We build distribution enclosures for low-voltage supplies, and our fitters need to connect heavy cables to busbars that have no holes in them. We want a single-pole busbar terminal clamp that is fitted on site with the supply off.

1. It connects one stranded copper or aluminium cable of 25 to 150 mm², or two of 25 to 70 mm². The two may differ in size. Bare conductors measure 5.6 mm across at 25 mm², up to 10.5 mm at 70 mm² and up to 16 mm at 150 mm². They cross the bar at right angles.
2. It fits flat copper bars of 12 x 5 and 12 x 10 mm, undrilled. It must go on from the front at any point, as the bar's ends are not free.
3. Nothing may come loose and drop into the enclosure when the clamp is opened for fitting.
4. Fitters carry a torque wrench set to 40 N·m with a 6 mm hexagon key. No other tool should be needed.
5. In use it stays within 38 mm along the bar, 40 mm along the cables and 120 mm in height at its tallest. While it is being fitted, 50 mm is free on one side, from the bar's centre line.
6. It carries 270 A continuously, with a temperature rise of no more than 45 K.
7. Two cables must be gripped equally hard, and the joint must stay tight as aluminium settles.
8. It works indoors in a dry enclosure, which also gives the protection against touch. The clamp itself may be bare and live.
9. We expect to buy 30,000 a year. This is a mid-priced product: cost matters, but a joint that overheats costs us far more than the clamp.

# The design

### What 40 N·m does inside the clamp

The wrench setting fixes the loads. An M12 x 1.75 screw with a flat tip 6.4 mm across gives F = 40,000 / (0.28 + 8.4 µ) newtons. The first term is the thread's lead. The second is friction in the thread and under the tip. A dry, plated thread may lie anywhere between µ = 0.23 and 0.14, so the force is 18 to 27 kN. Every piece in the ring has to carry 27 kN. The thread stays dry, because grease would raise the force further.

The other load case is twist. Holding 40 N·m through two plates 27 mm apart, centre to centre, puts 40,000 / 27 = 1.5 kN sideways on each plate, high above the bar.

### Closing a ring round a bar with no free end

| Choice | Option | Outcome |
|---|---|---|
| Ring round the bar | Closed frame threaded along the bar | Needs a free bar end |
| | Open frame, bolted backing plate | Two M8 bolts would carry 13.5 kN each, but they sit behind the bar and can drop |
| | **Open frame, captive slide** | Pushed home by hand from one side |
| Two cables | Side by side under one block | With seats 10.5 mm apart, a 10.5 mm cable beside a 5.6 mm one tilts the block by about atan(4.9 / 10.5) = 25° |
| | **One above the other** | One force passes through both, with no tilt |
| Screw thread | Tapped in a 3 mm sheet top | Bending beside the thread: 13,500 x 13.5 / (13 x 3² / 4) = 6,200 MPa, against 700 MPa at yield |
| | **Separate yoke, 12 mm of thread** | Hooks into slots in the frame |

The frame is a U of 3 mm strip, 30 mm wide, 25 mm deep and 84 mm high. A 12.5 mm window runs through the floor and up both plates, leaving two straps of 6.25 mm. The bar enters between the straps with 0.5 mm of side play. The base slide then goes in behind it and bridges both straps.

The slide draws out 24 mm, until its nose clears the window. Two nibs staked from the frame run in rebates along its edges and stop it there. Two pips 0.6 mm high near its nose keep it from working out. If it creeps, they meet the bar's edge after 6 mm, when the nose still covers 5.4 mm of the far strap. They can pass only when the stack is slack enough to lift.

### One force through two unequal cables

Three blocks stand between the plates. The middle prism has a 90° V on top and another below. A wedge with a cable seat enters each V from the top block and the bottom block. The prism floats, so the same force passes through both cables and the bar. Ribs 0.45 mm high break the oxide and resist pull-out.

The V's root has a 6.5 mm radius. Closed, the opening is 5.2 mm high, or 4.3 mm between ribs, so a 5.6 mm conductor is gripped before the wedges stop on the V's flanks.

All three blocks have ears outside the plate edges. Their sides have 0.6 mm of play between the plates, so the top block cannot turn with the screw.

### How far it has to open

The screw lifts the top block by 27 mm, with the slack yoke held up by hand at its slot tops. The thick bar takes 10 mm. One cable of 150 mm² then takes about 14 mm, and two of 70 mm² about 14.5 mm. That leaves about 2.5 mm for pushing cables in.

With those two cables clamped on the thick bar, about 8 mm of the 12 mm thread is engaged. The shear is 27,000 / (π x 10.1 x 0.75 x 8) = 140 MPa, which both threads carry easily.

A bought snap ring joins the top block to the screw, so backing out the screw lifts the block.

### Pieces, materials and processes

At 30,000 a year, press and forging tools are expected to pay for themselves, and little machining is left.

| Piece | Material | Process | What the process asks |
|---|---|---|---|
| Frame | S700MC strip, zinc plated | Blank, bend, pierce slots in both plates in line, stake | One thickness; webs wider than the sheet; a mill that warrants inner bends of 0.8 times the thickness |
| Base slide | C45, hardened, zinc flake | Blank, coin edges, emboss pips | Low pips, clear of the edges |
| Bottom block | Brass CW617N, tinned over nickel | Hot press, mill the bar face | Draft; thick, rounded tongues |
| Middle prism | Brass CW617N, tinned over nickel | Hot press | Parting at mid-height; ribs open along the pull |
| Top block | 42CrMo4, hardened, tinned | Forge, mill the pocket | Draft; flat pocket floor |
| Yoke | 42CrMo4, hardened, tinned | Drop forge, drill, tap | Draft; parting that steps down between the lugs |
| Screw | 23MnB4, class 10.9, zinc plated | Cold head, roll thread, turn groove | Cone at the step to the tip |
| Snap ring | Spring steel, DIN 7993 A8 | Bought | Standard groove |

Brass carries the current, but with two cables the upper one's share also crosses the lower conductor. The top block carries only force, and its pocket floor sees 27,000 / 32 = 840 MPa under the screw's tip. Brass would yield there, so this block is hardened steel.

### Where the 27 kN is tight

- **Slide:** with the load spread over the 12.5 mm gap, the moment is 27,000 x 12.5 / 8 = 42,000 N·mm. On about 33 mm³ that is 1,300 MPa, against about 1,400 MPa expected at 50 HRC. That is under a tenth to spare, and only if the straps bear right at the window's edges, so the slide must be thicker.
- **Yoke:** 13,500 N x 13.5 mm on about 270 mm³ beside the thread gives 670 MPa, against about 950 MPa expected at 34 HRC.
- **Frame:** the least section of both plates together is 73 mm², so 27 kN gives 370 MPa, against 700 MPa at yield. S355 would yield at 355 MPa, reached at about 26 kN.

S355 bends and plates well, but it would not cover the top of the force range. Against tension, the frame is therefore a cold-forming strip of 700 MPa yield, which has 700 / 370 = 1.9 times the strength needed in the same thickness.

### Order of assembly

1. Plate the pieces and put the snap ring into the top block.
2. Push the slide onto the straps and stake the nibs over its rebates.
3. Lower the bottom block, prism and top block between the plates.
4. Tilt the yoke into one pair of slots, swing it into the other pair and lift it to the slot tops.
5. Run the screw through the yoke until the ring snaps into its groove.

### Check against the brief

| Need | Verdict |
|---|---|
| 1. Cables | To be tested: the largest combination fits, with about 24.5 of 27 mm, but the smallest cable is squeezed by only about 0.4 mm, plus the bite of the ribs |
| 2. Bars, fitted from the front | Met: 12.5 mm window for 12 mm bars, with 20.5 - 6 = 14.5 mm above the slide for the 10 mm thickness, captive slide |
| 3. Nothing drops | To be tested: nibs hold the slide, and ears and yoke hold the blocks, but with the screw right out the yoke can be tilted free against the plates' spring, and the snap ring must also hold when the screw is backed out hard against the yoke. Its seat is only (8.8 - 8.3) / 2 = 0.25 mm wide, so the screw needs a stop that spares it |
| 4. One tool, 40 N·m | Missed: the frame must be held with a spanner at the yoke's height, as the plates alone are estimated to yield somewhere below 47 N·m, which cannot be relied on to cover 40 N·m |
| 5. Size | Met: 33.8 of 38 mm along the bar, 35 of 40 mm along the cables, and 106.5 of 120 mm high with the screw backed out; the drawn slide reaches 41 of 50 mm |
| 6. 270 A, 45 K | To be tested: the bar contact carries 270 / 262 = 1.03 A/mm², but the steel ring round the cables adds an iron loss not yet known, and the current crossing the lower cable adds contact heat; both must be worked out |
| 7. Equal grip | Missed with 25 mm² aluminium, to be tested with 25 mm² copper: the floating prism passes the same force to both, but a 25 mm² conductor can flatten by only about 0.4 mm before the wedge stops on the V's flanks, which then take part of the force. Even 18 kN puts 18,000 / (5.6 x 26) = 124 MPa on it, at which soft aluminium flows |
| 7. Stays tight on aluminium | Missed at 25 mm², as a wedge stopped on the V's flanks cannot follow the conductor as it settles. To be tested on larger cables: the plates stretch only about 0.1 mm (27,000 x (39 / 150 + 36 / 75) / 205,000, with half the section lost at window and slots), and the slide and yoke add some spring. The settling must be set against this, and a spring added to the stack if it falls short |
| 8. Dry enclosure | Met: all steel and brass pieces made for the clamp are plated or coated |
| 9. Mid-priced | Not costed: prices for tools and pieces are still to be asked for |

The weak spots are the second tool, the V's at 25 mm² and the slide's small margin. Even with the 700 MPa strip, the bends at the window's edge are expected to yield locally and bed in at 27 kN, as is the top block's middle rib. How much clamping force this costs, and whether it ends with the first tightening, must be worked out before release.

### Plates too weak for the wrench, V's too roomy for 25 mm²

The model that follows still has 3 mm plates and the old V's. Both changes below hold up its release, as do the thicker slide, the screw's stop and the points left open above.

- **Plates:** They must take 40 N·m without the spanner, twist and tension together. The 700 MPa strip alone cannot be relied on for that. Plates of S355 are estimated to yield below 24 N·m, which puts its limit somewhere below 24 x 700 / 355 = 47 N·m, so they must also be thicker, which lengthens the yoke, with 4.2 mm to spare, though it must still tilt in between them.
- **V's:** Their floors must rise until the closed opening, now about 31 mm², is clearly smaller than the conductor, which covers only π x 5.6² / 4 = 24.6 mm² with the gaps between its strands; a test must show that soft aluminium then keeps the wedges off the flanks. Each millimetre takes 2 mm of the 2.5 mm left for pushing two cables in, so the frame may have to grow taller.

design.py (build123d, millimetres) builds the pieces and their assembly, and ends with product, the parts list, where each made piece names the folder of its shop programs. Its other words: bodies: what moves as one, the first standing still; joins: how the copies of a body hold; joints: a tree, each at 0 in the pose drawn; after: joints that move first; holds_by: the pair that keeps a setting, or hand, or load; flexible: thin and springy; stops: copies that meet at the end of a range; loops: pins that close a linkage; order: each copy with the way it comes from, and how far; show: about six seconds of the product at work; set: formed after fitting; along: threaded on before the wire is fixed; yearly: how many are made in a year; spec: the ratings, loads, sizes and flows of such a product; turn: leaves its place by turning; tools: tool points with their payload.

FILE: design.py
from math import acos, cos, degrees, radians, sin, sqrt, tan

from build123d import *


# Frame
SHEET = 3
FRAME_W, FRAME_D, FRAME_H = 30, 25, 84
GAP = FRAME_W - 2 * SHEET
BEND_R = 2.4  # the tightest bend that the strip bears
CORNER_R = 1.5
BAR_W, BAR_T = 12, 10  # flat copper bar, EN 13601
WINDOW_W, WINDOW_H, WINDOW_R = BAR_W + 0.5, 20.5, 0.8
SLOT_W, SLOT_PITCH, SLOT_FOOT, SLOT_TOP, SLOT_R = 6.3, 10, 58.8, 77.5, 1.2
NOTCH_R, NOTCH_DEPTH = 8, 1.6
STAKE_Y, STAKE_W, STAKE_OUT, STAKE_H, STAKE_CUT = 9.5, 2, 0.8, 1, 0.4  # a nib staked from each rear leg holds the slide down

# Base slide
SLIDE_PLAY, BED_PLAY = 0.2, 0.2
SLIDE_W = GAP - SLIDE_PLAY  # it lies flat on the straps, and its coined lower edges fill their bends
SLIDE_L, HEAD_L, SLIDE_R = 35, 4.5, 0.5
HEAD_Y = FRAME_D / 2 + SLIDE_PLAY
SLIDE_NOSE = HEAD_Y + HEAD_L - SLIDE_L
REBATE_W, REBATE_H = 0.9, 0.8  # the nibs run in the rebates, whose ends stop the drawn slide
PIP_D, PIP_H, PIP_PITCH, PIP_Y = 3.2, 0.6, 14.4, -13.7  # the pips catch on the bar, or on the contact face while the screw is down

# Blocks: heights count from the middle of the prism
BLOCK_L, EAR_W = 29.5, 28
PLAY, EAR_PLAY = 0.6, 0.9  # the sides meet the plates before the ears do, and take the tip's torque
BLOCK_W, EAR_T = GAP - PLAY, (BLOCK_L - FRAME_D - EAR_PLAY) / 2
PRISM_DRAFT, BRASS_DRAFT, STEEL_DRAFT, BOSS_DRAFT, ROOT_R, EAR_R, EDGE_R = 1.2, 3, 3.5, 5, 1, 0.6, 0.4
PRISM_H, V_APEX, V_RIM_R, MOUTH_R, MOUTH_Z = 23.4, 1.1, 0.7, 4.4, 7.4
V_ROOT_R, MOUTH_L = 6.5, 1.6  # behind the flared mouths the web is thicker, so that 25 mm2 is gripped
WEDGE_FOOT, WEDGE_KNEE, WEDGE_TIP, WEDGE_TIP_R, SEAT_R = 10.5, 7, 4.6, 1.2, 3.2
SEAT_APEX = V_APEX + 2 * WEDGE_TIP
RIBS, RIB_PITCH, RIB_R, RIB_H, V_RIB_REACH, SEAT_RIB_REACH = 7, 4, 1, 0.45, 5.1, 3.8
TOP_FLANGE, TOP_PARTING, TOP_BACK = 11.9, 13.2, 14.5
BOTTOM_FLANGE, BOTTOM_PARTING, BOTTOM_BACK = 13, 14.7, 16.5
SEAM_L, SEAM_H, SEAM_SLOPE, PRISM_SEAM_W, BOTTOM_SEAM_W = 27, 0.1, 70, 3.2, 2
PAD_L, PAD_W, PAD_H, PAD_RAMP = 22, 15, 0.9, 15  # contact face for the bar; the pips lift it by its ramps
TONGUE_W, TONGUE_R = 4.6, 0.8
TONGUE_T, TONGUE_H, RECESS_W, RECESS_DEPTH = 3, 11.5, 5.6, 3.6  # the tongues run in grooves of the prism
RING_D, RING_BORE, RING_H, RING_SLOPE, RING_FLOOR = 16, 11.5, 1.1, 20, TOP_BACK + 0.5
POCKET_D, POCKET_DEPTH, POCKET_CHAMFER = 8.3, 2.9, 0.3  # its floor takes the screw's thrust
UNDERCUT_D, UNDERCUT_AT, UNDERCUT_W = 9.7, 1.1, 1  # room for the snap ring to spread

# Yoke: heights count from its underside
YOKE_L, YOKE_W, YOKE_H, YOKE_PARTING, YOKE_R = 33.8, 22.5, 13.5, 10, 0.7
BOSS_FLAT, BOSS_L, BOSS_R, BLEND_R = 9.5, 14.5, 3, 2
LUG_W, LUG_SEAT, BELLY_L = 5.4, 11.5, 9
HOOK_H, HOOK_R, HOOK_ROOT_R = 0.6, 0.8, 0.2
WEB_NOSE, WEB_TOP = 21.6, 16  # between the lugs the web's low nose centres the yoke, and its slope lets it tilt
FORK_Z, FORK_SLANT, FORK_REACH = 9.5, 48, 15  # there the parting slants down from the tip to that nose
DISH_R, THREAD_H = 13, 12

# Screw: M12 to ISO 261
THREAD_D, PITCH, SCREW_L, TIP_D, TIP_L = 12, 1.75, 44, 8, 8.5
CONE_L, END_D, END_L, TIP_CHAMFER = 1.5, 9.6, 1.2, 0.8
SOCKET_AF, SOCKET_MOUTH = 6.1, 8.4  # ISO 4028: 6.02 to 6.14 when plated, for a key ISO 2936
SOCKET_DEPTH = 9
GROOVE_D, GROOVE_R, GROOVE_AT = 7.2, 0.5, 1.6  # to DIN 7993
WIRE_D, WIRE_ARC = 0.8, 330  # snap ring DIN 7993 A8

# Places and travels
PRISM_Z = 2 * SHEET + PAD_H + BOTTOM_BACK
SCREW_Z = PRISM_Z + RING_FLOOR - POCKET_DEPTH
YOKE_Z = SLOT_TOP - LUG_SEAT
STROKE = YOKE_Z - (PRISM_Z + TOP_BACK + RING_H)  # the thick bar takes 10 of it, a cable of 150 mm2 13.6, two of 70 mm2 14.3
OPEN = 360 * STROKE / PITCH
DROP = 9.6  # the unloaded yoke falls until its lugs lie on the slots' feet
SLIDE_OUT = WINDOW_W / 2 - SLIDE_NOSE
UP = [0, 0, 1]


def sharp_edges(part):
    """The edges at which two faces meet at more than 25 degrees."""
    normals = {}
    for face in part.faces():
        for edge in face.edges():
            normals.setdefault(edge, []).append(face.normal_at(edge @ 0.5))
    return [edge for edge, pair in normals.items() if pair[0].get_angle(pair[-1]) > 25]


def corners_at(sketch, x):
    return [v for v in sketch.vertices() if abs(abs(v.X) - x) < 0.01]


def make_frame(staked=True):
    with BuildPart() as frame:
        with BuildSketch(Plane.XZ) as section:
            Rectangle(FRAME_W, FRAME_H, align=(Align.CENTER, Align.MIN))
            with Locations((0, SHEET)):
                Rectangle(GAP, FRAME_H, align=(Align.CENTER, Align.MIN), mode=Mode.SUBTRACT)
            fillet(section.vertices().group_by(Axis.Y)[1], BEND_R)
            fillet(section.vertices().group_by(Axis.Y)[0], BEND_R + SHEET)
        extrude(amount=FRAME_D / 2, both=True)
        fillet(frame.edges().filter_by(Axis.X).group_by(Axis.Z)[-1], CORNER_R)
        with BuildSketch(Plane.YZ):
            RectangleRounded(WINDOW_W, 2 * WINDOW_H, WINDOW_R)
            with Locations((0, (SLOT_FOOT + SLOT_TOP) / 2)), GridLocations(SLOT_PITCH, 0, 2, 1):
                RectangleRounded(SLOT_W, SLOT_TOP - SLOT_FOOT, SLOT_R)
            with Locations((0, FRAME_H - NOTCH_DEPTH + NOTCH_R)):
                Circle(NOTCH_R)
        extrude(amount=FRAME_W, both=True, mode=Mode.SUBTRACT)
        fillet(frame.edges().filter_by(Axis.X).group_by(Axis.Z)[-1].filter_by_position(Axis.Y, -NOTCH_R, NOTCH_R), BLEND_R)
        if staked:
            z = 2 * SHEET - REBATE_H + SLIDE_PLAY
            for side in (1, -1):
                leg = Plane((side * GAP / 2, STAKE_Y + STAKE_W / 2, z), x_dir=(side, 0, 0), z_dir=(0, -side, 0))
                with BuildSketch(leg):
                    Polygon((0, STAKE_H), (STAKE_CUT, STAKE_H), (0, STAKE_H + 2 * STAKE_H * STAKE_OUT / STAKE_CUT), align=None)
                extrude(amount=STAKE_W / 2, both=True, mode=Mode.SUBTRACT)
                with Locations(leg):
                    Box(STAKE_OUT, STAKE_H, STAKE_W, align=(Align.MAX, Align.MIN, Align.CENTER))
    return frame.part


def make_base_slide():
    with BuildPart() as slide:
        with BuildSketch() as plan:
            with Locations((0, SLIDE_NOSE + SLIDE_L / 2)):
                Rectangle(SLIDE_W, SLIDE_L)
            with Locations((0, HEAD_Y + HEAD_L / 2)):
                Rectangle(FRAME_W, HEAD_L)
            fillet(plan.vertices(), SLIDE_R)
        extrude(amount=SHEET)
        with BuildSketch(Plane.XZ.offset(-HEAD_Y)):
            Rectangle(FRAME_W, 2 * BEND_R)
            with Locations((0, SHEET)):
                RectangleRounded(GAP - BED_PLAY, 2 * SHEET, BEND_R - BED_PLAY / 2, mode=Mode.SUBTRACT)
        extrude(amount=SLIDE_L, mode=Mode.SUBTRACT)
        with Locations((0, STAKE_Y - SLIDE_OUT, SHEET)), GridLocations(SLIDE_W, 0, 2, 1):
            Box(2 * REBATE_W, SLIDE_OUT + STAKE_W + SLIDE_R, 2 * REBATE_H, align=(Align.CENTER, Align.MIN, Align.CENTER), mode=Mode.SUBTRACT)
        ball = (PIP_D**2 / 4 + PIP_H**2) / (2 * PIP_H)
        for z, mode in ((SHEET, Mode.ADD), (0, Mode.SUBTRACT)):
            with Locations((0, PIP_Y, z + PIP_H)), GridLocations(PIP_PITCH, 0, 2, 1):
                Sphere(ball, arc_size1=15, align=(Align.CENTER, Align.CENTER, Align.MAX), mode=mode)
    return slide.part


def eared_block(parting, ear_reach, draft):
    """The outline that all three blocks share, drafted both ways from the parting."""
    with BuildPart() as block:
        with BuildSketch(Plane.XY.offset(parting)):
            Rectangle(BLOCK_W, BLOCK_L)
        extrude(amount=TOP_FLANGE, taper=draft)
        with BuildSketch(Plane.XY.offset(parting)), GridLocations(0, BLOCK_L - EAR_T, 1, 2):
            Rectangle(EAR_W, EAR_T)
        extrude(amount=ear_reach, taper=draft)
        fillet(block.edges().group_by(Axis.Z)[1], EAR_R)
        mirror(about=Plane.XY.offset(parting))
    return block.part


def ribs(apex, root_r, reach, way):
    """Beads across a right-angled groove that opens upward (way 1) or downward (-1)."""
    sunk = RIB_R - RIB_H
    z = apex - way * sunk * sqrt(2)
    with BuildPart() as rib:
        with BuildLine(Plane.XZ) as path:
            FilletPolyline((-reach, z + way * reach), (0, z), (reach, z + way * reach), radius=root_r + sunk)
        with BuildSketch(Plane((reach, 0, z + way * reach), z_dir=(1, 0, way), x_dir=(1, 0, -way))):
            Circle(RIB_R)
        sweep(path=path.line)
    with BuildPart() as row:
        with GridLocations(0, RIB_PITCH, 1, RIBS):
            add(rib.part)
    return row.part


def seams(parting, width):
    """The bands that the trimmed flash leaves on both end faces."""
    with BuildPart() as bands:
        with BuildSketch(Plane.XZ.offset(BLOCK_L / 2 - SEAM_H)), Locations((0, parting)):
            Rectangle(SEAM_L, width)
        extrude(amount=2 * SEAM_H, taper=SEAM_SLOPE)
        mirror(about=Plane.XZ)
    return bands.part


def wedge_block(flange, parting, back, draft, tongues=False):
    """A flange with a wedge under it, which nests in the prism's V and has a ribbed cable seat."""
    half = [(WEDGE_TIP, V_APEX + WEDGE_TIP), (WEDGE_KNEE, V_APEX + WEDGE_KNEE), (WEDGE_FOOT, flange), (EAR_W, flange), (EAR_W, back)]
    with BuildPart() as block:
        with BuildSketch(Plane.XZ) as section:
            Polygon((0, SEAT_APEX), *half, *[(-x, z) for x, z in reversed(half)], align=None)
            for x, radius in ((0, SEAT_R), (WEDGE_TIP, WEDGE_TIP_R), (WEDGE_FOOT, ROOT_R)):
                fillet(corners_at(section, x), radius)
        extrude(amount=BLOCK_L, both=True)
        if tongues:
            with BuildSketch(Plane.XY.offset(parting)), GridLocations(BLOCK_W, 0, 2, 1):
                RectangleRounded(2 * TONGUE_T, TONGUE_W, CORNER_R)
            extrude(amount=-TONGUE_H, taper=draft)
            fillet([edge for edge in sharp_edges(block.part) if abs(edge.center().Y) < TONGUE_W and edge.length < BLOCK_L], TONGUE_R)
        add(eared_block(parting, back - flange, draft), mode=Mode.INTERSECT)
        fillet(sharp_edges(block.part), EDGE_R)
        add(ribs(SEAT_APEX, SEAT_R, SEAT_RIB_REACH, -1))
    return block.part


def top_forging():
    with BuildPart() as block:
        add(wedge_block(TOP_FLANGE, TOP_PARTING, TOP_BACK, STEEL_DRAFT))
        with BuildSketch(Plane.XY.offset(TOP_BACK)):
            Circle(RING_D / 2)
        extrude(amount=RING_H, taper=RING_SLOPE)
        with BuildSketch(Plane.XY.offset(RING_FLOOR)):
            Circle(RING_BORE / 2)
        extrude(amount=RING_H, taper=-BOSS_DRAFT, mode=Mode.SUBTRACT)
        fillet(block.edges().group_by(Axis.Z)[-1], EDGE_R)
    return block.part


def make_top_block():
    with BuildPart() as block:
        add(top_forging())
        with Locations((0, 0, RING_FLOOR)):
            Hole(POCKET_D / 2, POCKET_DEPTH)
        chamfer(block.edges(Select.LAST).group_by(Axis.Z)[-1], POCKET_CHAMFER)
        with BuildSketch(Plane.XY.offset(RING_FLOOR - POCKET_DEPTH + UNDERCUT_AT)):
            Circle(UNDERCUT_D / 2)
        extrude(amount=UNDERCUT_W, mode=Mode.SUBTRACT)
    return block.part


def make_middle_prism():
    top = PRISM_H / 2
    with BuildPart() as prism:
        add(eared_block(0, TOP_FLANGE, PRISM_DRAFT))
        with BuildSketch(Plane.XZ) as section:
            Polygon((0, 0), (EAR_W / 2, 0), (EAR_W / 2, top), (top - V_APEX, top), (0, V_APEX), align=None)
            mirror(about=Plane.YZ)
            for x, radius in ((0, V_ROOT_R), (top - V_APEX, V_RIM_R), (EAR_W / 2, CORNER_R)):
                fillet([corner for corner in corners_at(section, x) if corner.Y > EDGE_R], radius)
        extrude(amount=BLOCK_L, both=True, mode=Mode.INTERSECT)
        with BuildSketch(Plane.XY.offset(top)), GridLocations(BLOCK_W, 0, 2, 1):
            RectangleRounded(2 * RECESS_DEPTH, RECESS_W, CORNER_R)
        extrude(amount=-top, taper=BRASS_DRAFT, mode=Mode.SUBTRACT)
        fillet([edge for edge in sharp_edges(prism.part) if edge.center().Z > EDGE_R], EDGE_R)
        add(ribs(V_APEX, V_ROOT_R, V_RIB_REACH, 1))
        for way in (1, -1):
            with Locations((0, way * (BLOCK_L - MOUTH_L) / 2, MOUTH_Z)):
                Cone(MOUTH_R, MOUTH_R - ROOT_R, MOUTH_L, rotation=(way * 90, 0, 0), mode=Mode.SUBTRACT)
        mirror(about=Plane.XY)
        add(seams(0, PRISM_SEAM_W))
    return prism.part


def make_bottom_block(stock=0):
    """The forging has stock on its contact face."""
    with BuildPart() as block:
        add(wedge_block(BOTTOM_FLANGE, BOTTOM_PARTING, BOTTOM_BACK, BRASS_DRAFT, tongues=True), rotation=(180, 0, 0))
        add(seams(-BOTTOM_PARTING, BOTTOM_SEAM_W))
        for depth in (0, PAD_H + stock):
            with BuildSketch(Plane.XY.offset(-BOTTOM_BACK - depth)):
                RectangleRounded(PAD_L - 2 * depth * tan(radians(BOSS_DRAFT)), PAD_W + 2 * (PAD_H - depth) / tan(radians(PAD_RAMP)), CORNER_R)
        loft()
    return block.part


def make_yoke(tapped=True):
    tip, lug_out, slant = YOKE_L / 2, (SLOT_PITCH + LUG_W) / 2, radians(FORK_SLANT)
    hook_angle = degrees(acos(1 - HOOK_H / (HOOK_R + HOOK_ROOT_R)))
    with BuildPart() as yoke:
        with BuildSketch(Plane.XY.offset(YOKE_PARTING)) as plan:
            Polygon((0, 0), (YOKE_L, 0), (YOKE_L, lug_out), (BOSS_L / 2, lug_out), (BOSS_FLAT / 2, YOKE_W / 2), (0, YOKE_W / 2), align=None)
            fillet(plan.vertices().sort_by_distance((BOSS_FLAT / 2, YOKE_W / 2))[0], BOSS_R)
            fillet(plan.vertices().sort_by_distance((BOSS_L / 2, lug_out))[0], BLEND_R)
            mirror(about=Plane.XZ)
            mirror(about=Plane.YZ)
        extrude(amount=YOKE_H, taper=STEEL_DRAFT)
        mirror(about=Plane.XY.offset(YOKE_PARTING))
        for side in (1, -1):
            for way in (1, -1):
                for lift, web in ((0, WEB_NOSE), (FORK_REACH, WEB_TOP)):
                    with BuildSketch(Plane((side * tip, 0, FORK_Z + way * lift), x_dir=(0, 1, 0), z_dir=(-side * tan(slant), 0, 1))):
                        RectangleRounded(SLOT_PITCH - LUG_W + 2 * lift * tan(radians(STEEL_DRAFT)), (YOKE_L - web) / cos(slant), ROOT_R)
                loft(mode=Mode.SUBTRACT)
        with BuildSketch(Plane.XZ):
            with BuildLine():
                belly = TangentArc((BELLY_L / 2, 0), (tip, YOKE_PARTING), tangent=(1, 0))
                rise = LUG_SEAT + HOOK_H - YOKE_PARTING - HOOK_R * (1 - sin(radians(STEEL_DRAFT)))
                nose = PolarLine(belly @ 1, rise, 90 + STEEL_DRAFT, length_mode=LengthMode.VERTICAL)
                hook = JernArc(nose @ 1, nose % 1, HOOK_R, 90 - STEEL_DRAFT + hook_angle)
                root = JernArc(hook @ 1, hook % 1, HOOK_ROOT_R, -hook_angle)
                seat = Line(root @ 1, (GAP / 2, LUG_SEAT))
                shoulder = Spline(seat @ 1, (BOSS_FLAT / 2, YOKE_H), tangents=((-1, 0), (-1, 0)))
                Line(shoulder @ 1, (0, YOKE_H))
                Line((0, 0), belly @ 0)
                mirror(about=Plane.YZ)
            make_face()
        extrude(amount=YOKE_W, both=True, mode=Mode.INTERSECT)
        fillet(sharp_edges(yoke.part), YOKE_R)
        with Locations((0, 0, THREAD_H + sqrt(DISH_R**2 - (THREAD_D / 2) ** 2))):
            Sphere(DISH_R, mode=Mode.SUBTRACT)
        if tapped:
            Hole(THREAD_D / 2)
    return yoke.part


def make_screw():
    with BuildPart() as screw:
        with BuildSketch(Plane.XZ):
            Polygon((0, 0), (TIP_D / 2 - TIP_CHAMFER, 0), (TIP_D / 2, TIP_CHAMFER), (TIP_D / 2, TIP_L), (THREAD_D / 2, TIP_L + CONE_L),
                    (THREAD_D / 2, SCREW_L - END_L), (END_D / 2, SCREW_L), (SOCKET_MOUTH / 2, SCREW_L), (0, SCREW_L - SOCKET_MOUTH / 2), align=None)
            with Locations((GROOVE_D / 2 + GROOVE_R, GROOVE_AT)):
                Circle(GROOVE_R, mode=Mode.SUBTRACT)
        revolve(axis=Axis.Z)
        with BuildSketch(Plane.XY.offset(SCREW_L)):
            RegularPolygon(SOCKET_AF / 2, 6, major_radius=False)
        extrude(amount=-SOCKET_DEPTH, mode=Mode.SUBTRACT)
    return screw.part


def make_snap_ring():
    with BuildPart() as ring:
        with BuildSketch(Plane.XZ), Locations(((GROOVE_D + WIRE_D) / 2, 0)):
            Circle(WIRE_D / 2)
        revolve(axis=Axis.Z, revolution_arc=WIRE_ARC)
    return ring.part


if __name__ == "__main__":
    assembly = Compound(children=[
        Location((0, 0, 0)) * make_frame(),  # Frame-1
        Location((0, 0, SHEET)) * make_base_slide(),  # Base slide-1
        Location((0, 0, PRISM_Z)) * make_bottom_block(),  # Bottom block-1
        Location((0, 0, PRISM_Z)) * make_middle_prism(),  # Middle prism-1
        Location((0, 0, PRISM_Z)) * make_top_block(),  # Top block-1
        Location((0, 0, YOKE_Z)) * make_yoke(),  # Yoke-1
        Location((0, 0, SCREW_Z)) * make_screw(),  # Screw-1
        Location((0, 0, SCREW_Z + GROOVE_AT)) * make_snap_ring(),  # Snap ring-1
    ])

product = {
    "name": "Double prism busbar clamp",
    "yearly": 30000,
    "pieces": {
        "Frame": {"folder": "frame", "material": "cold-forming steel S700MC", "finish": "zinc steel", "set": True},
        "Base slide": {"folder": "base_slide", "material": "steel C45", "finish": "zinc steel"},
        "Bottom block": {"folder": "bottom_block", "material": "brass CW617N", "finish": "tin"},
        "Middle prism": {"folder": "middle_prism", "material": "brass CW617N", "finish": "tin"},
        "Top block": {"folder": "top_block", "material": "alloy steel 42CrMo4", "finish": "tin"},  # carries no current
        "Yoke": {"folder": "yoke", "material": "alloy steel 42CrMo4", "finish": "tin",
                 "threads": [{"male": False, "d": THREAD_D, "pitch": PITCH, "from": [0, 0, 0], "to": [0, 0, THREAD_H]}]},
        "Screw": {"folder": "screw", "material": "bolt steel 23MnB4", "finish": "zinc steel",
                  "threads": [{"male": True, "d": THREAD_D, "pitch": PITCH, "from": [0, 0, TIP_L + CONE_L], "to": [0, 0, SCREW_L]}]},
        "Snap ring": {"bought": "round wire snap ring DIN 7993 A8", "material": "spring steel", "finish": "blackened steel", "flexible": True},
    },
    "bodies": {"frame": ["Frame-1"], "slide": ["Base slide-1"], "bottom": ["Bottom block-1"], "prism": ["Middle prism-1"],
               "yoke": ["Yoke-1"], "screw": ["Screw-1", "Snap ring-1"], "top": ["Top block-1"]},
    "joins": [["Snap ring-1", "Screw-1", "snap"]],  # for good: the top block stays on the screw
    "joints": [
        {"name": "yoke", "type": "slide", "on": "frame", "moves": "yoke", "at": [0, 0, SLOT_TOP], "axis": UP, "range": [-DROP, 0],
         "after": {"screw": OPEN}, "holds_by": ["Screw-1", "Top block-1"]},
        {"name": "screw", "type": "screw", "on": "yoke", "moves": "screw", "at": [0, 0, YOKE_Z], "axis": UP, "pitch": PITCH, "range": [0, OPEN]},
        {"name": "swivel", "type": "hinge", "on": "screw", "moves": "top", "at": [0, 0, SCREW_Z], "axis": UP},
        # Cables and bar lift these two; with the yoke out, all three blocks lift right out
        {"name": "prism", "type": "slide", "on": "frame", "moves": "prism", "at": [0, 0, PRISM_Z], "axis": UP, "range": [0, STROKE],
         "holds_by": "load", "after": {"screw": OPEN}},
        {"name": "bottom", "type": "slide", "on": "frame", "moves": "bottom", "at": [0, 0, PRISM_Z - BOTTOM_PARTING], "axis": UP, "range": [0, STROKE],
         "holds_by": "load", "after": {"screw": OPEN, "prism": STROKE}},
        {"name": "slide", "type": "slide", "on": "frame", "moves": "slide", "at": [0, 0, SHEET], "axis": [0, 1, 0], "range": [0, SLIDE_OUT],
         "after": {"screw": OPEN, "prism": BAR_T, "bottom": BAR_T}},
    ],
    "loops": [{"between": ["frame", "top"], "type": "slot", "at": [GAP / 2, 0, PRISM_Z + TOP_FLANGE], "axis": [1, 0, 0], "along": UP}],
    "stops": [
        {"joint": "yoke", "at": 0, "between": ["Yoke-1", "Frame-1"]},
        {"joint": "yoke", "at": -DROP, "between": ["Yoke-1", "Frame-1"]},
        {"joint": "screw", "at": 0, "between": ["Top block-1", "Middle prism-1"]},
        {"joint": "screw", "at": OPEN, "between": ["Top block-1", "Yoke-1"]},
        {"joint": "prism", "at": 0, "between": ["Middle prism-1", "Bottom block-1"]},
        {"joint": "prism", "at": STROKE, "between": ["Middle prism-1", "Top block-1"]},
        {"joint": "bottom", "at": 0, "between": ["Bottom block-1", "Base slide-1"]},
        {"joint": "bottom", "at": STROKE, "between": ["Bottom block-1", "Middle prism-1"]},
        {"joint": "slide", "at": 0, "between": ["Base slide-1", "Frame-1"]},
        {"joint": "slide", "at": SLIDE_OUT, "between": ["Base slide-1", "Frame-1"]},
    ],
    "order": [
        {"put": ["Frame-1"]},
        {"put": ["Base slide-1"], "from": [0, 1, 0], "travel": SLIDE_L},  # then the nibs are staked over it
        {"put": ["Bottom block-1"], "from": UP, "travel": FRAME_H},
        {"put": ["Middle prism-1"], "from": UP, "travel": FRAME_H},
        {"group": "top block", "steps": [{"put": ["Top block-1"]}, {"put": ["Snap ring-1"], "from": UP, "travel": 10}]},
        {"put": ["@top block"], "from": UP, "travel": FRAME_H},
        # The yoke comes down steeply tilted, hooks into the near slots, swings into the far ones, and turns up to its seats.
        {"put": ["Yoke-1"], "turn": {"at": [28.3, 0, 59.4], "axis": [0, -1, 0], "angle": 13}, "path": [[3.5, 0, 7.5], [12, 0, 30]]},
        {"put": ["Screw-1"], "from": UP, "travel": 55},
    ],
    "show": [
        {"move": {"screw": 360 * DROP / PITCH, "yoke": -DROP}, "seconds": 0.7},
        {"move": {"screw": OPEN}, "seconds": 1.2},
        {"move": {"prism": BAR_T + 4, "bottom": BAR_T}, "seconds": 0.6},
        {"move": {"slide": SLIDE_OUT}, "seconds": 0.6},
        {"move": {"slide": 0}, "seconds": 0.6},
        {"move": {"prism": 0, "bottom": 0}, "seconds": 0.6},
        {"move": {"screw": 360 * DROP / PITCH}, "seconds": 1.2},
        {"move": {"screw": 0, "yoke": 0}, "seconds": 0.7},
    ],
    "spec": {
        "size": [YOKE_L, SLIDE_L, FRAME_H],
        "amps": 270, "ip": 0,  # bare and live: the enclosure gives the protection
        "volts": 690, "hz": 50, "ka": 18, "watts_lost": 4, "grams": 330,  # estimates
        "mates": [["Frame-1", "bar 12x10"], ["Bottom block-1", "bar 12x5"]],
        "swap": {"pull": UP, "grip": "Frame-1", "release": "slide", "live": False, "tools": True},
        "loads": [{"joint": "screw", "newton_metres": 40}],  # 18 to 27 kN on the unlubricated thread (friction 0.23 to 0.14), the frame held against turning
    },
}
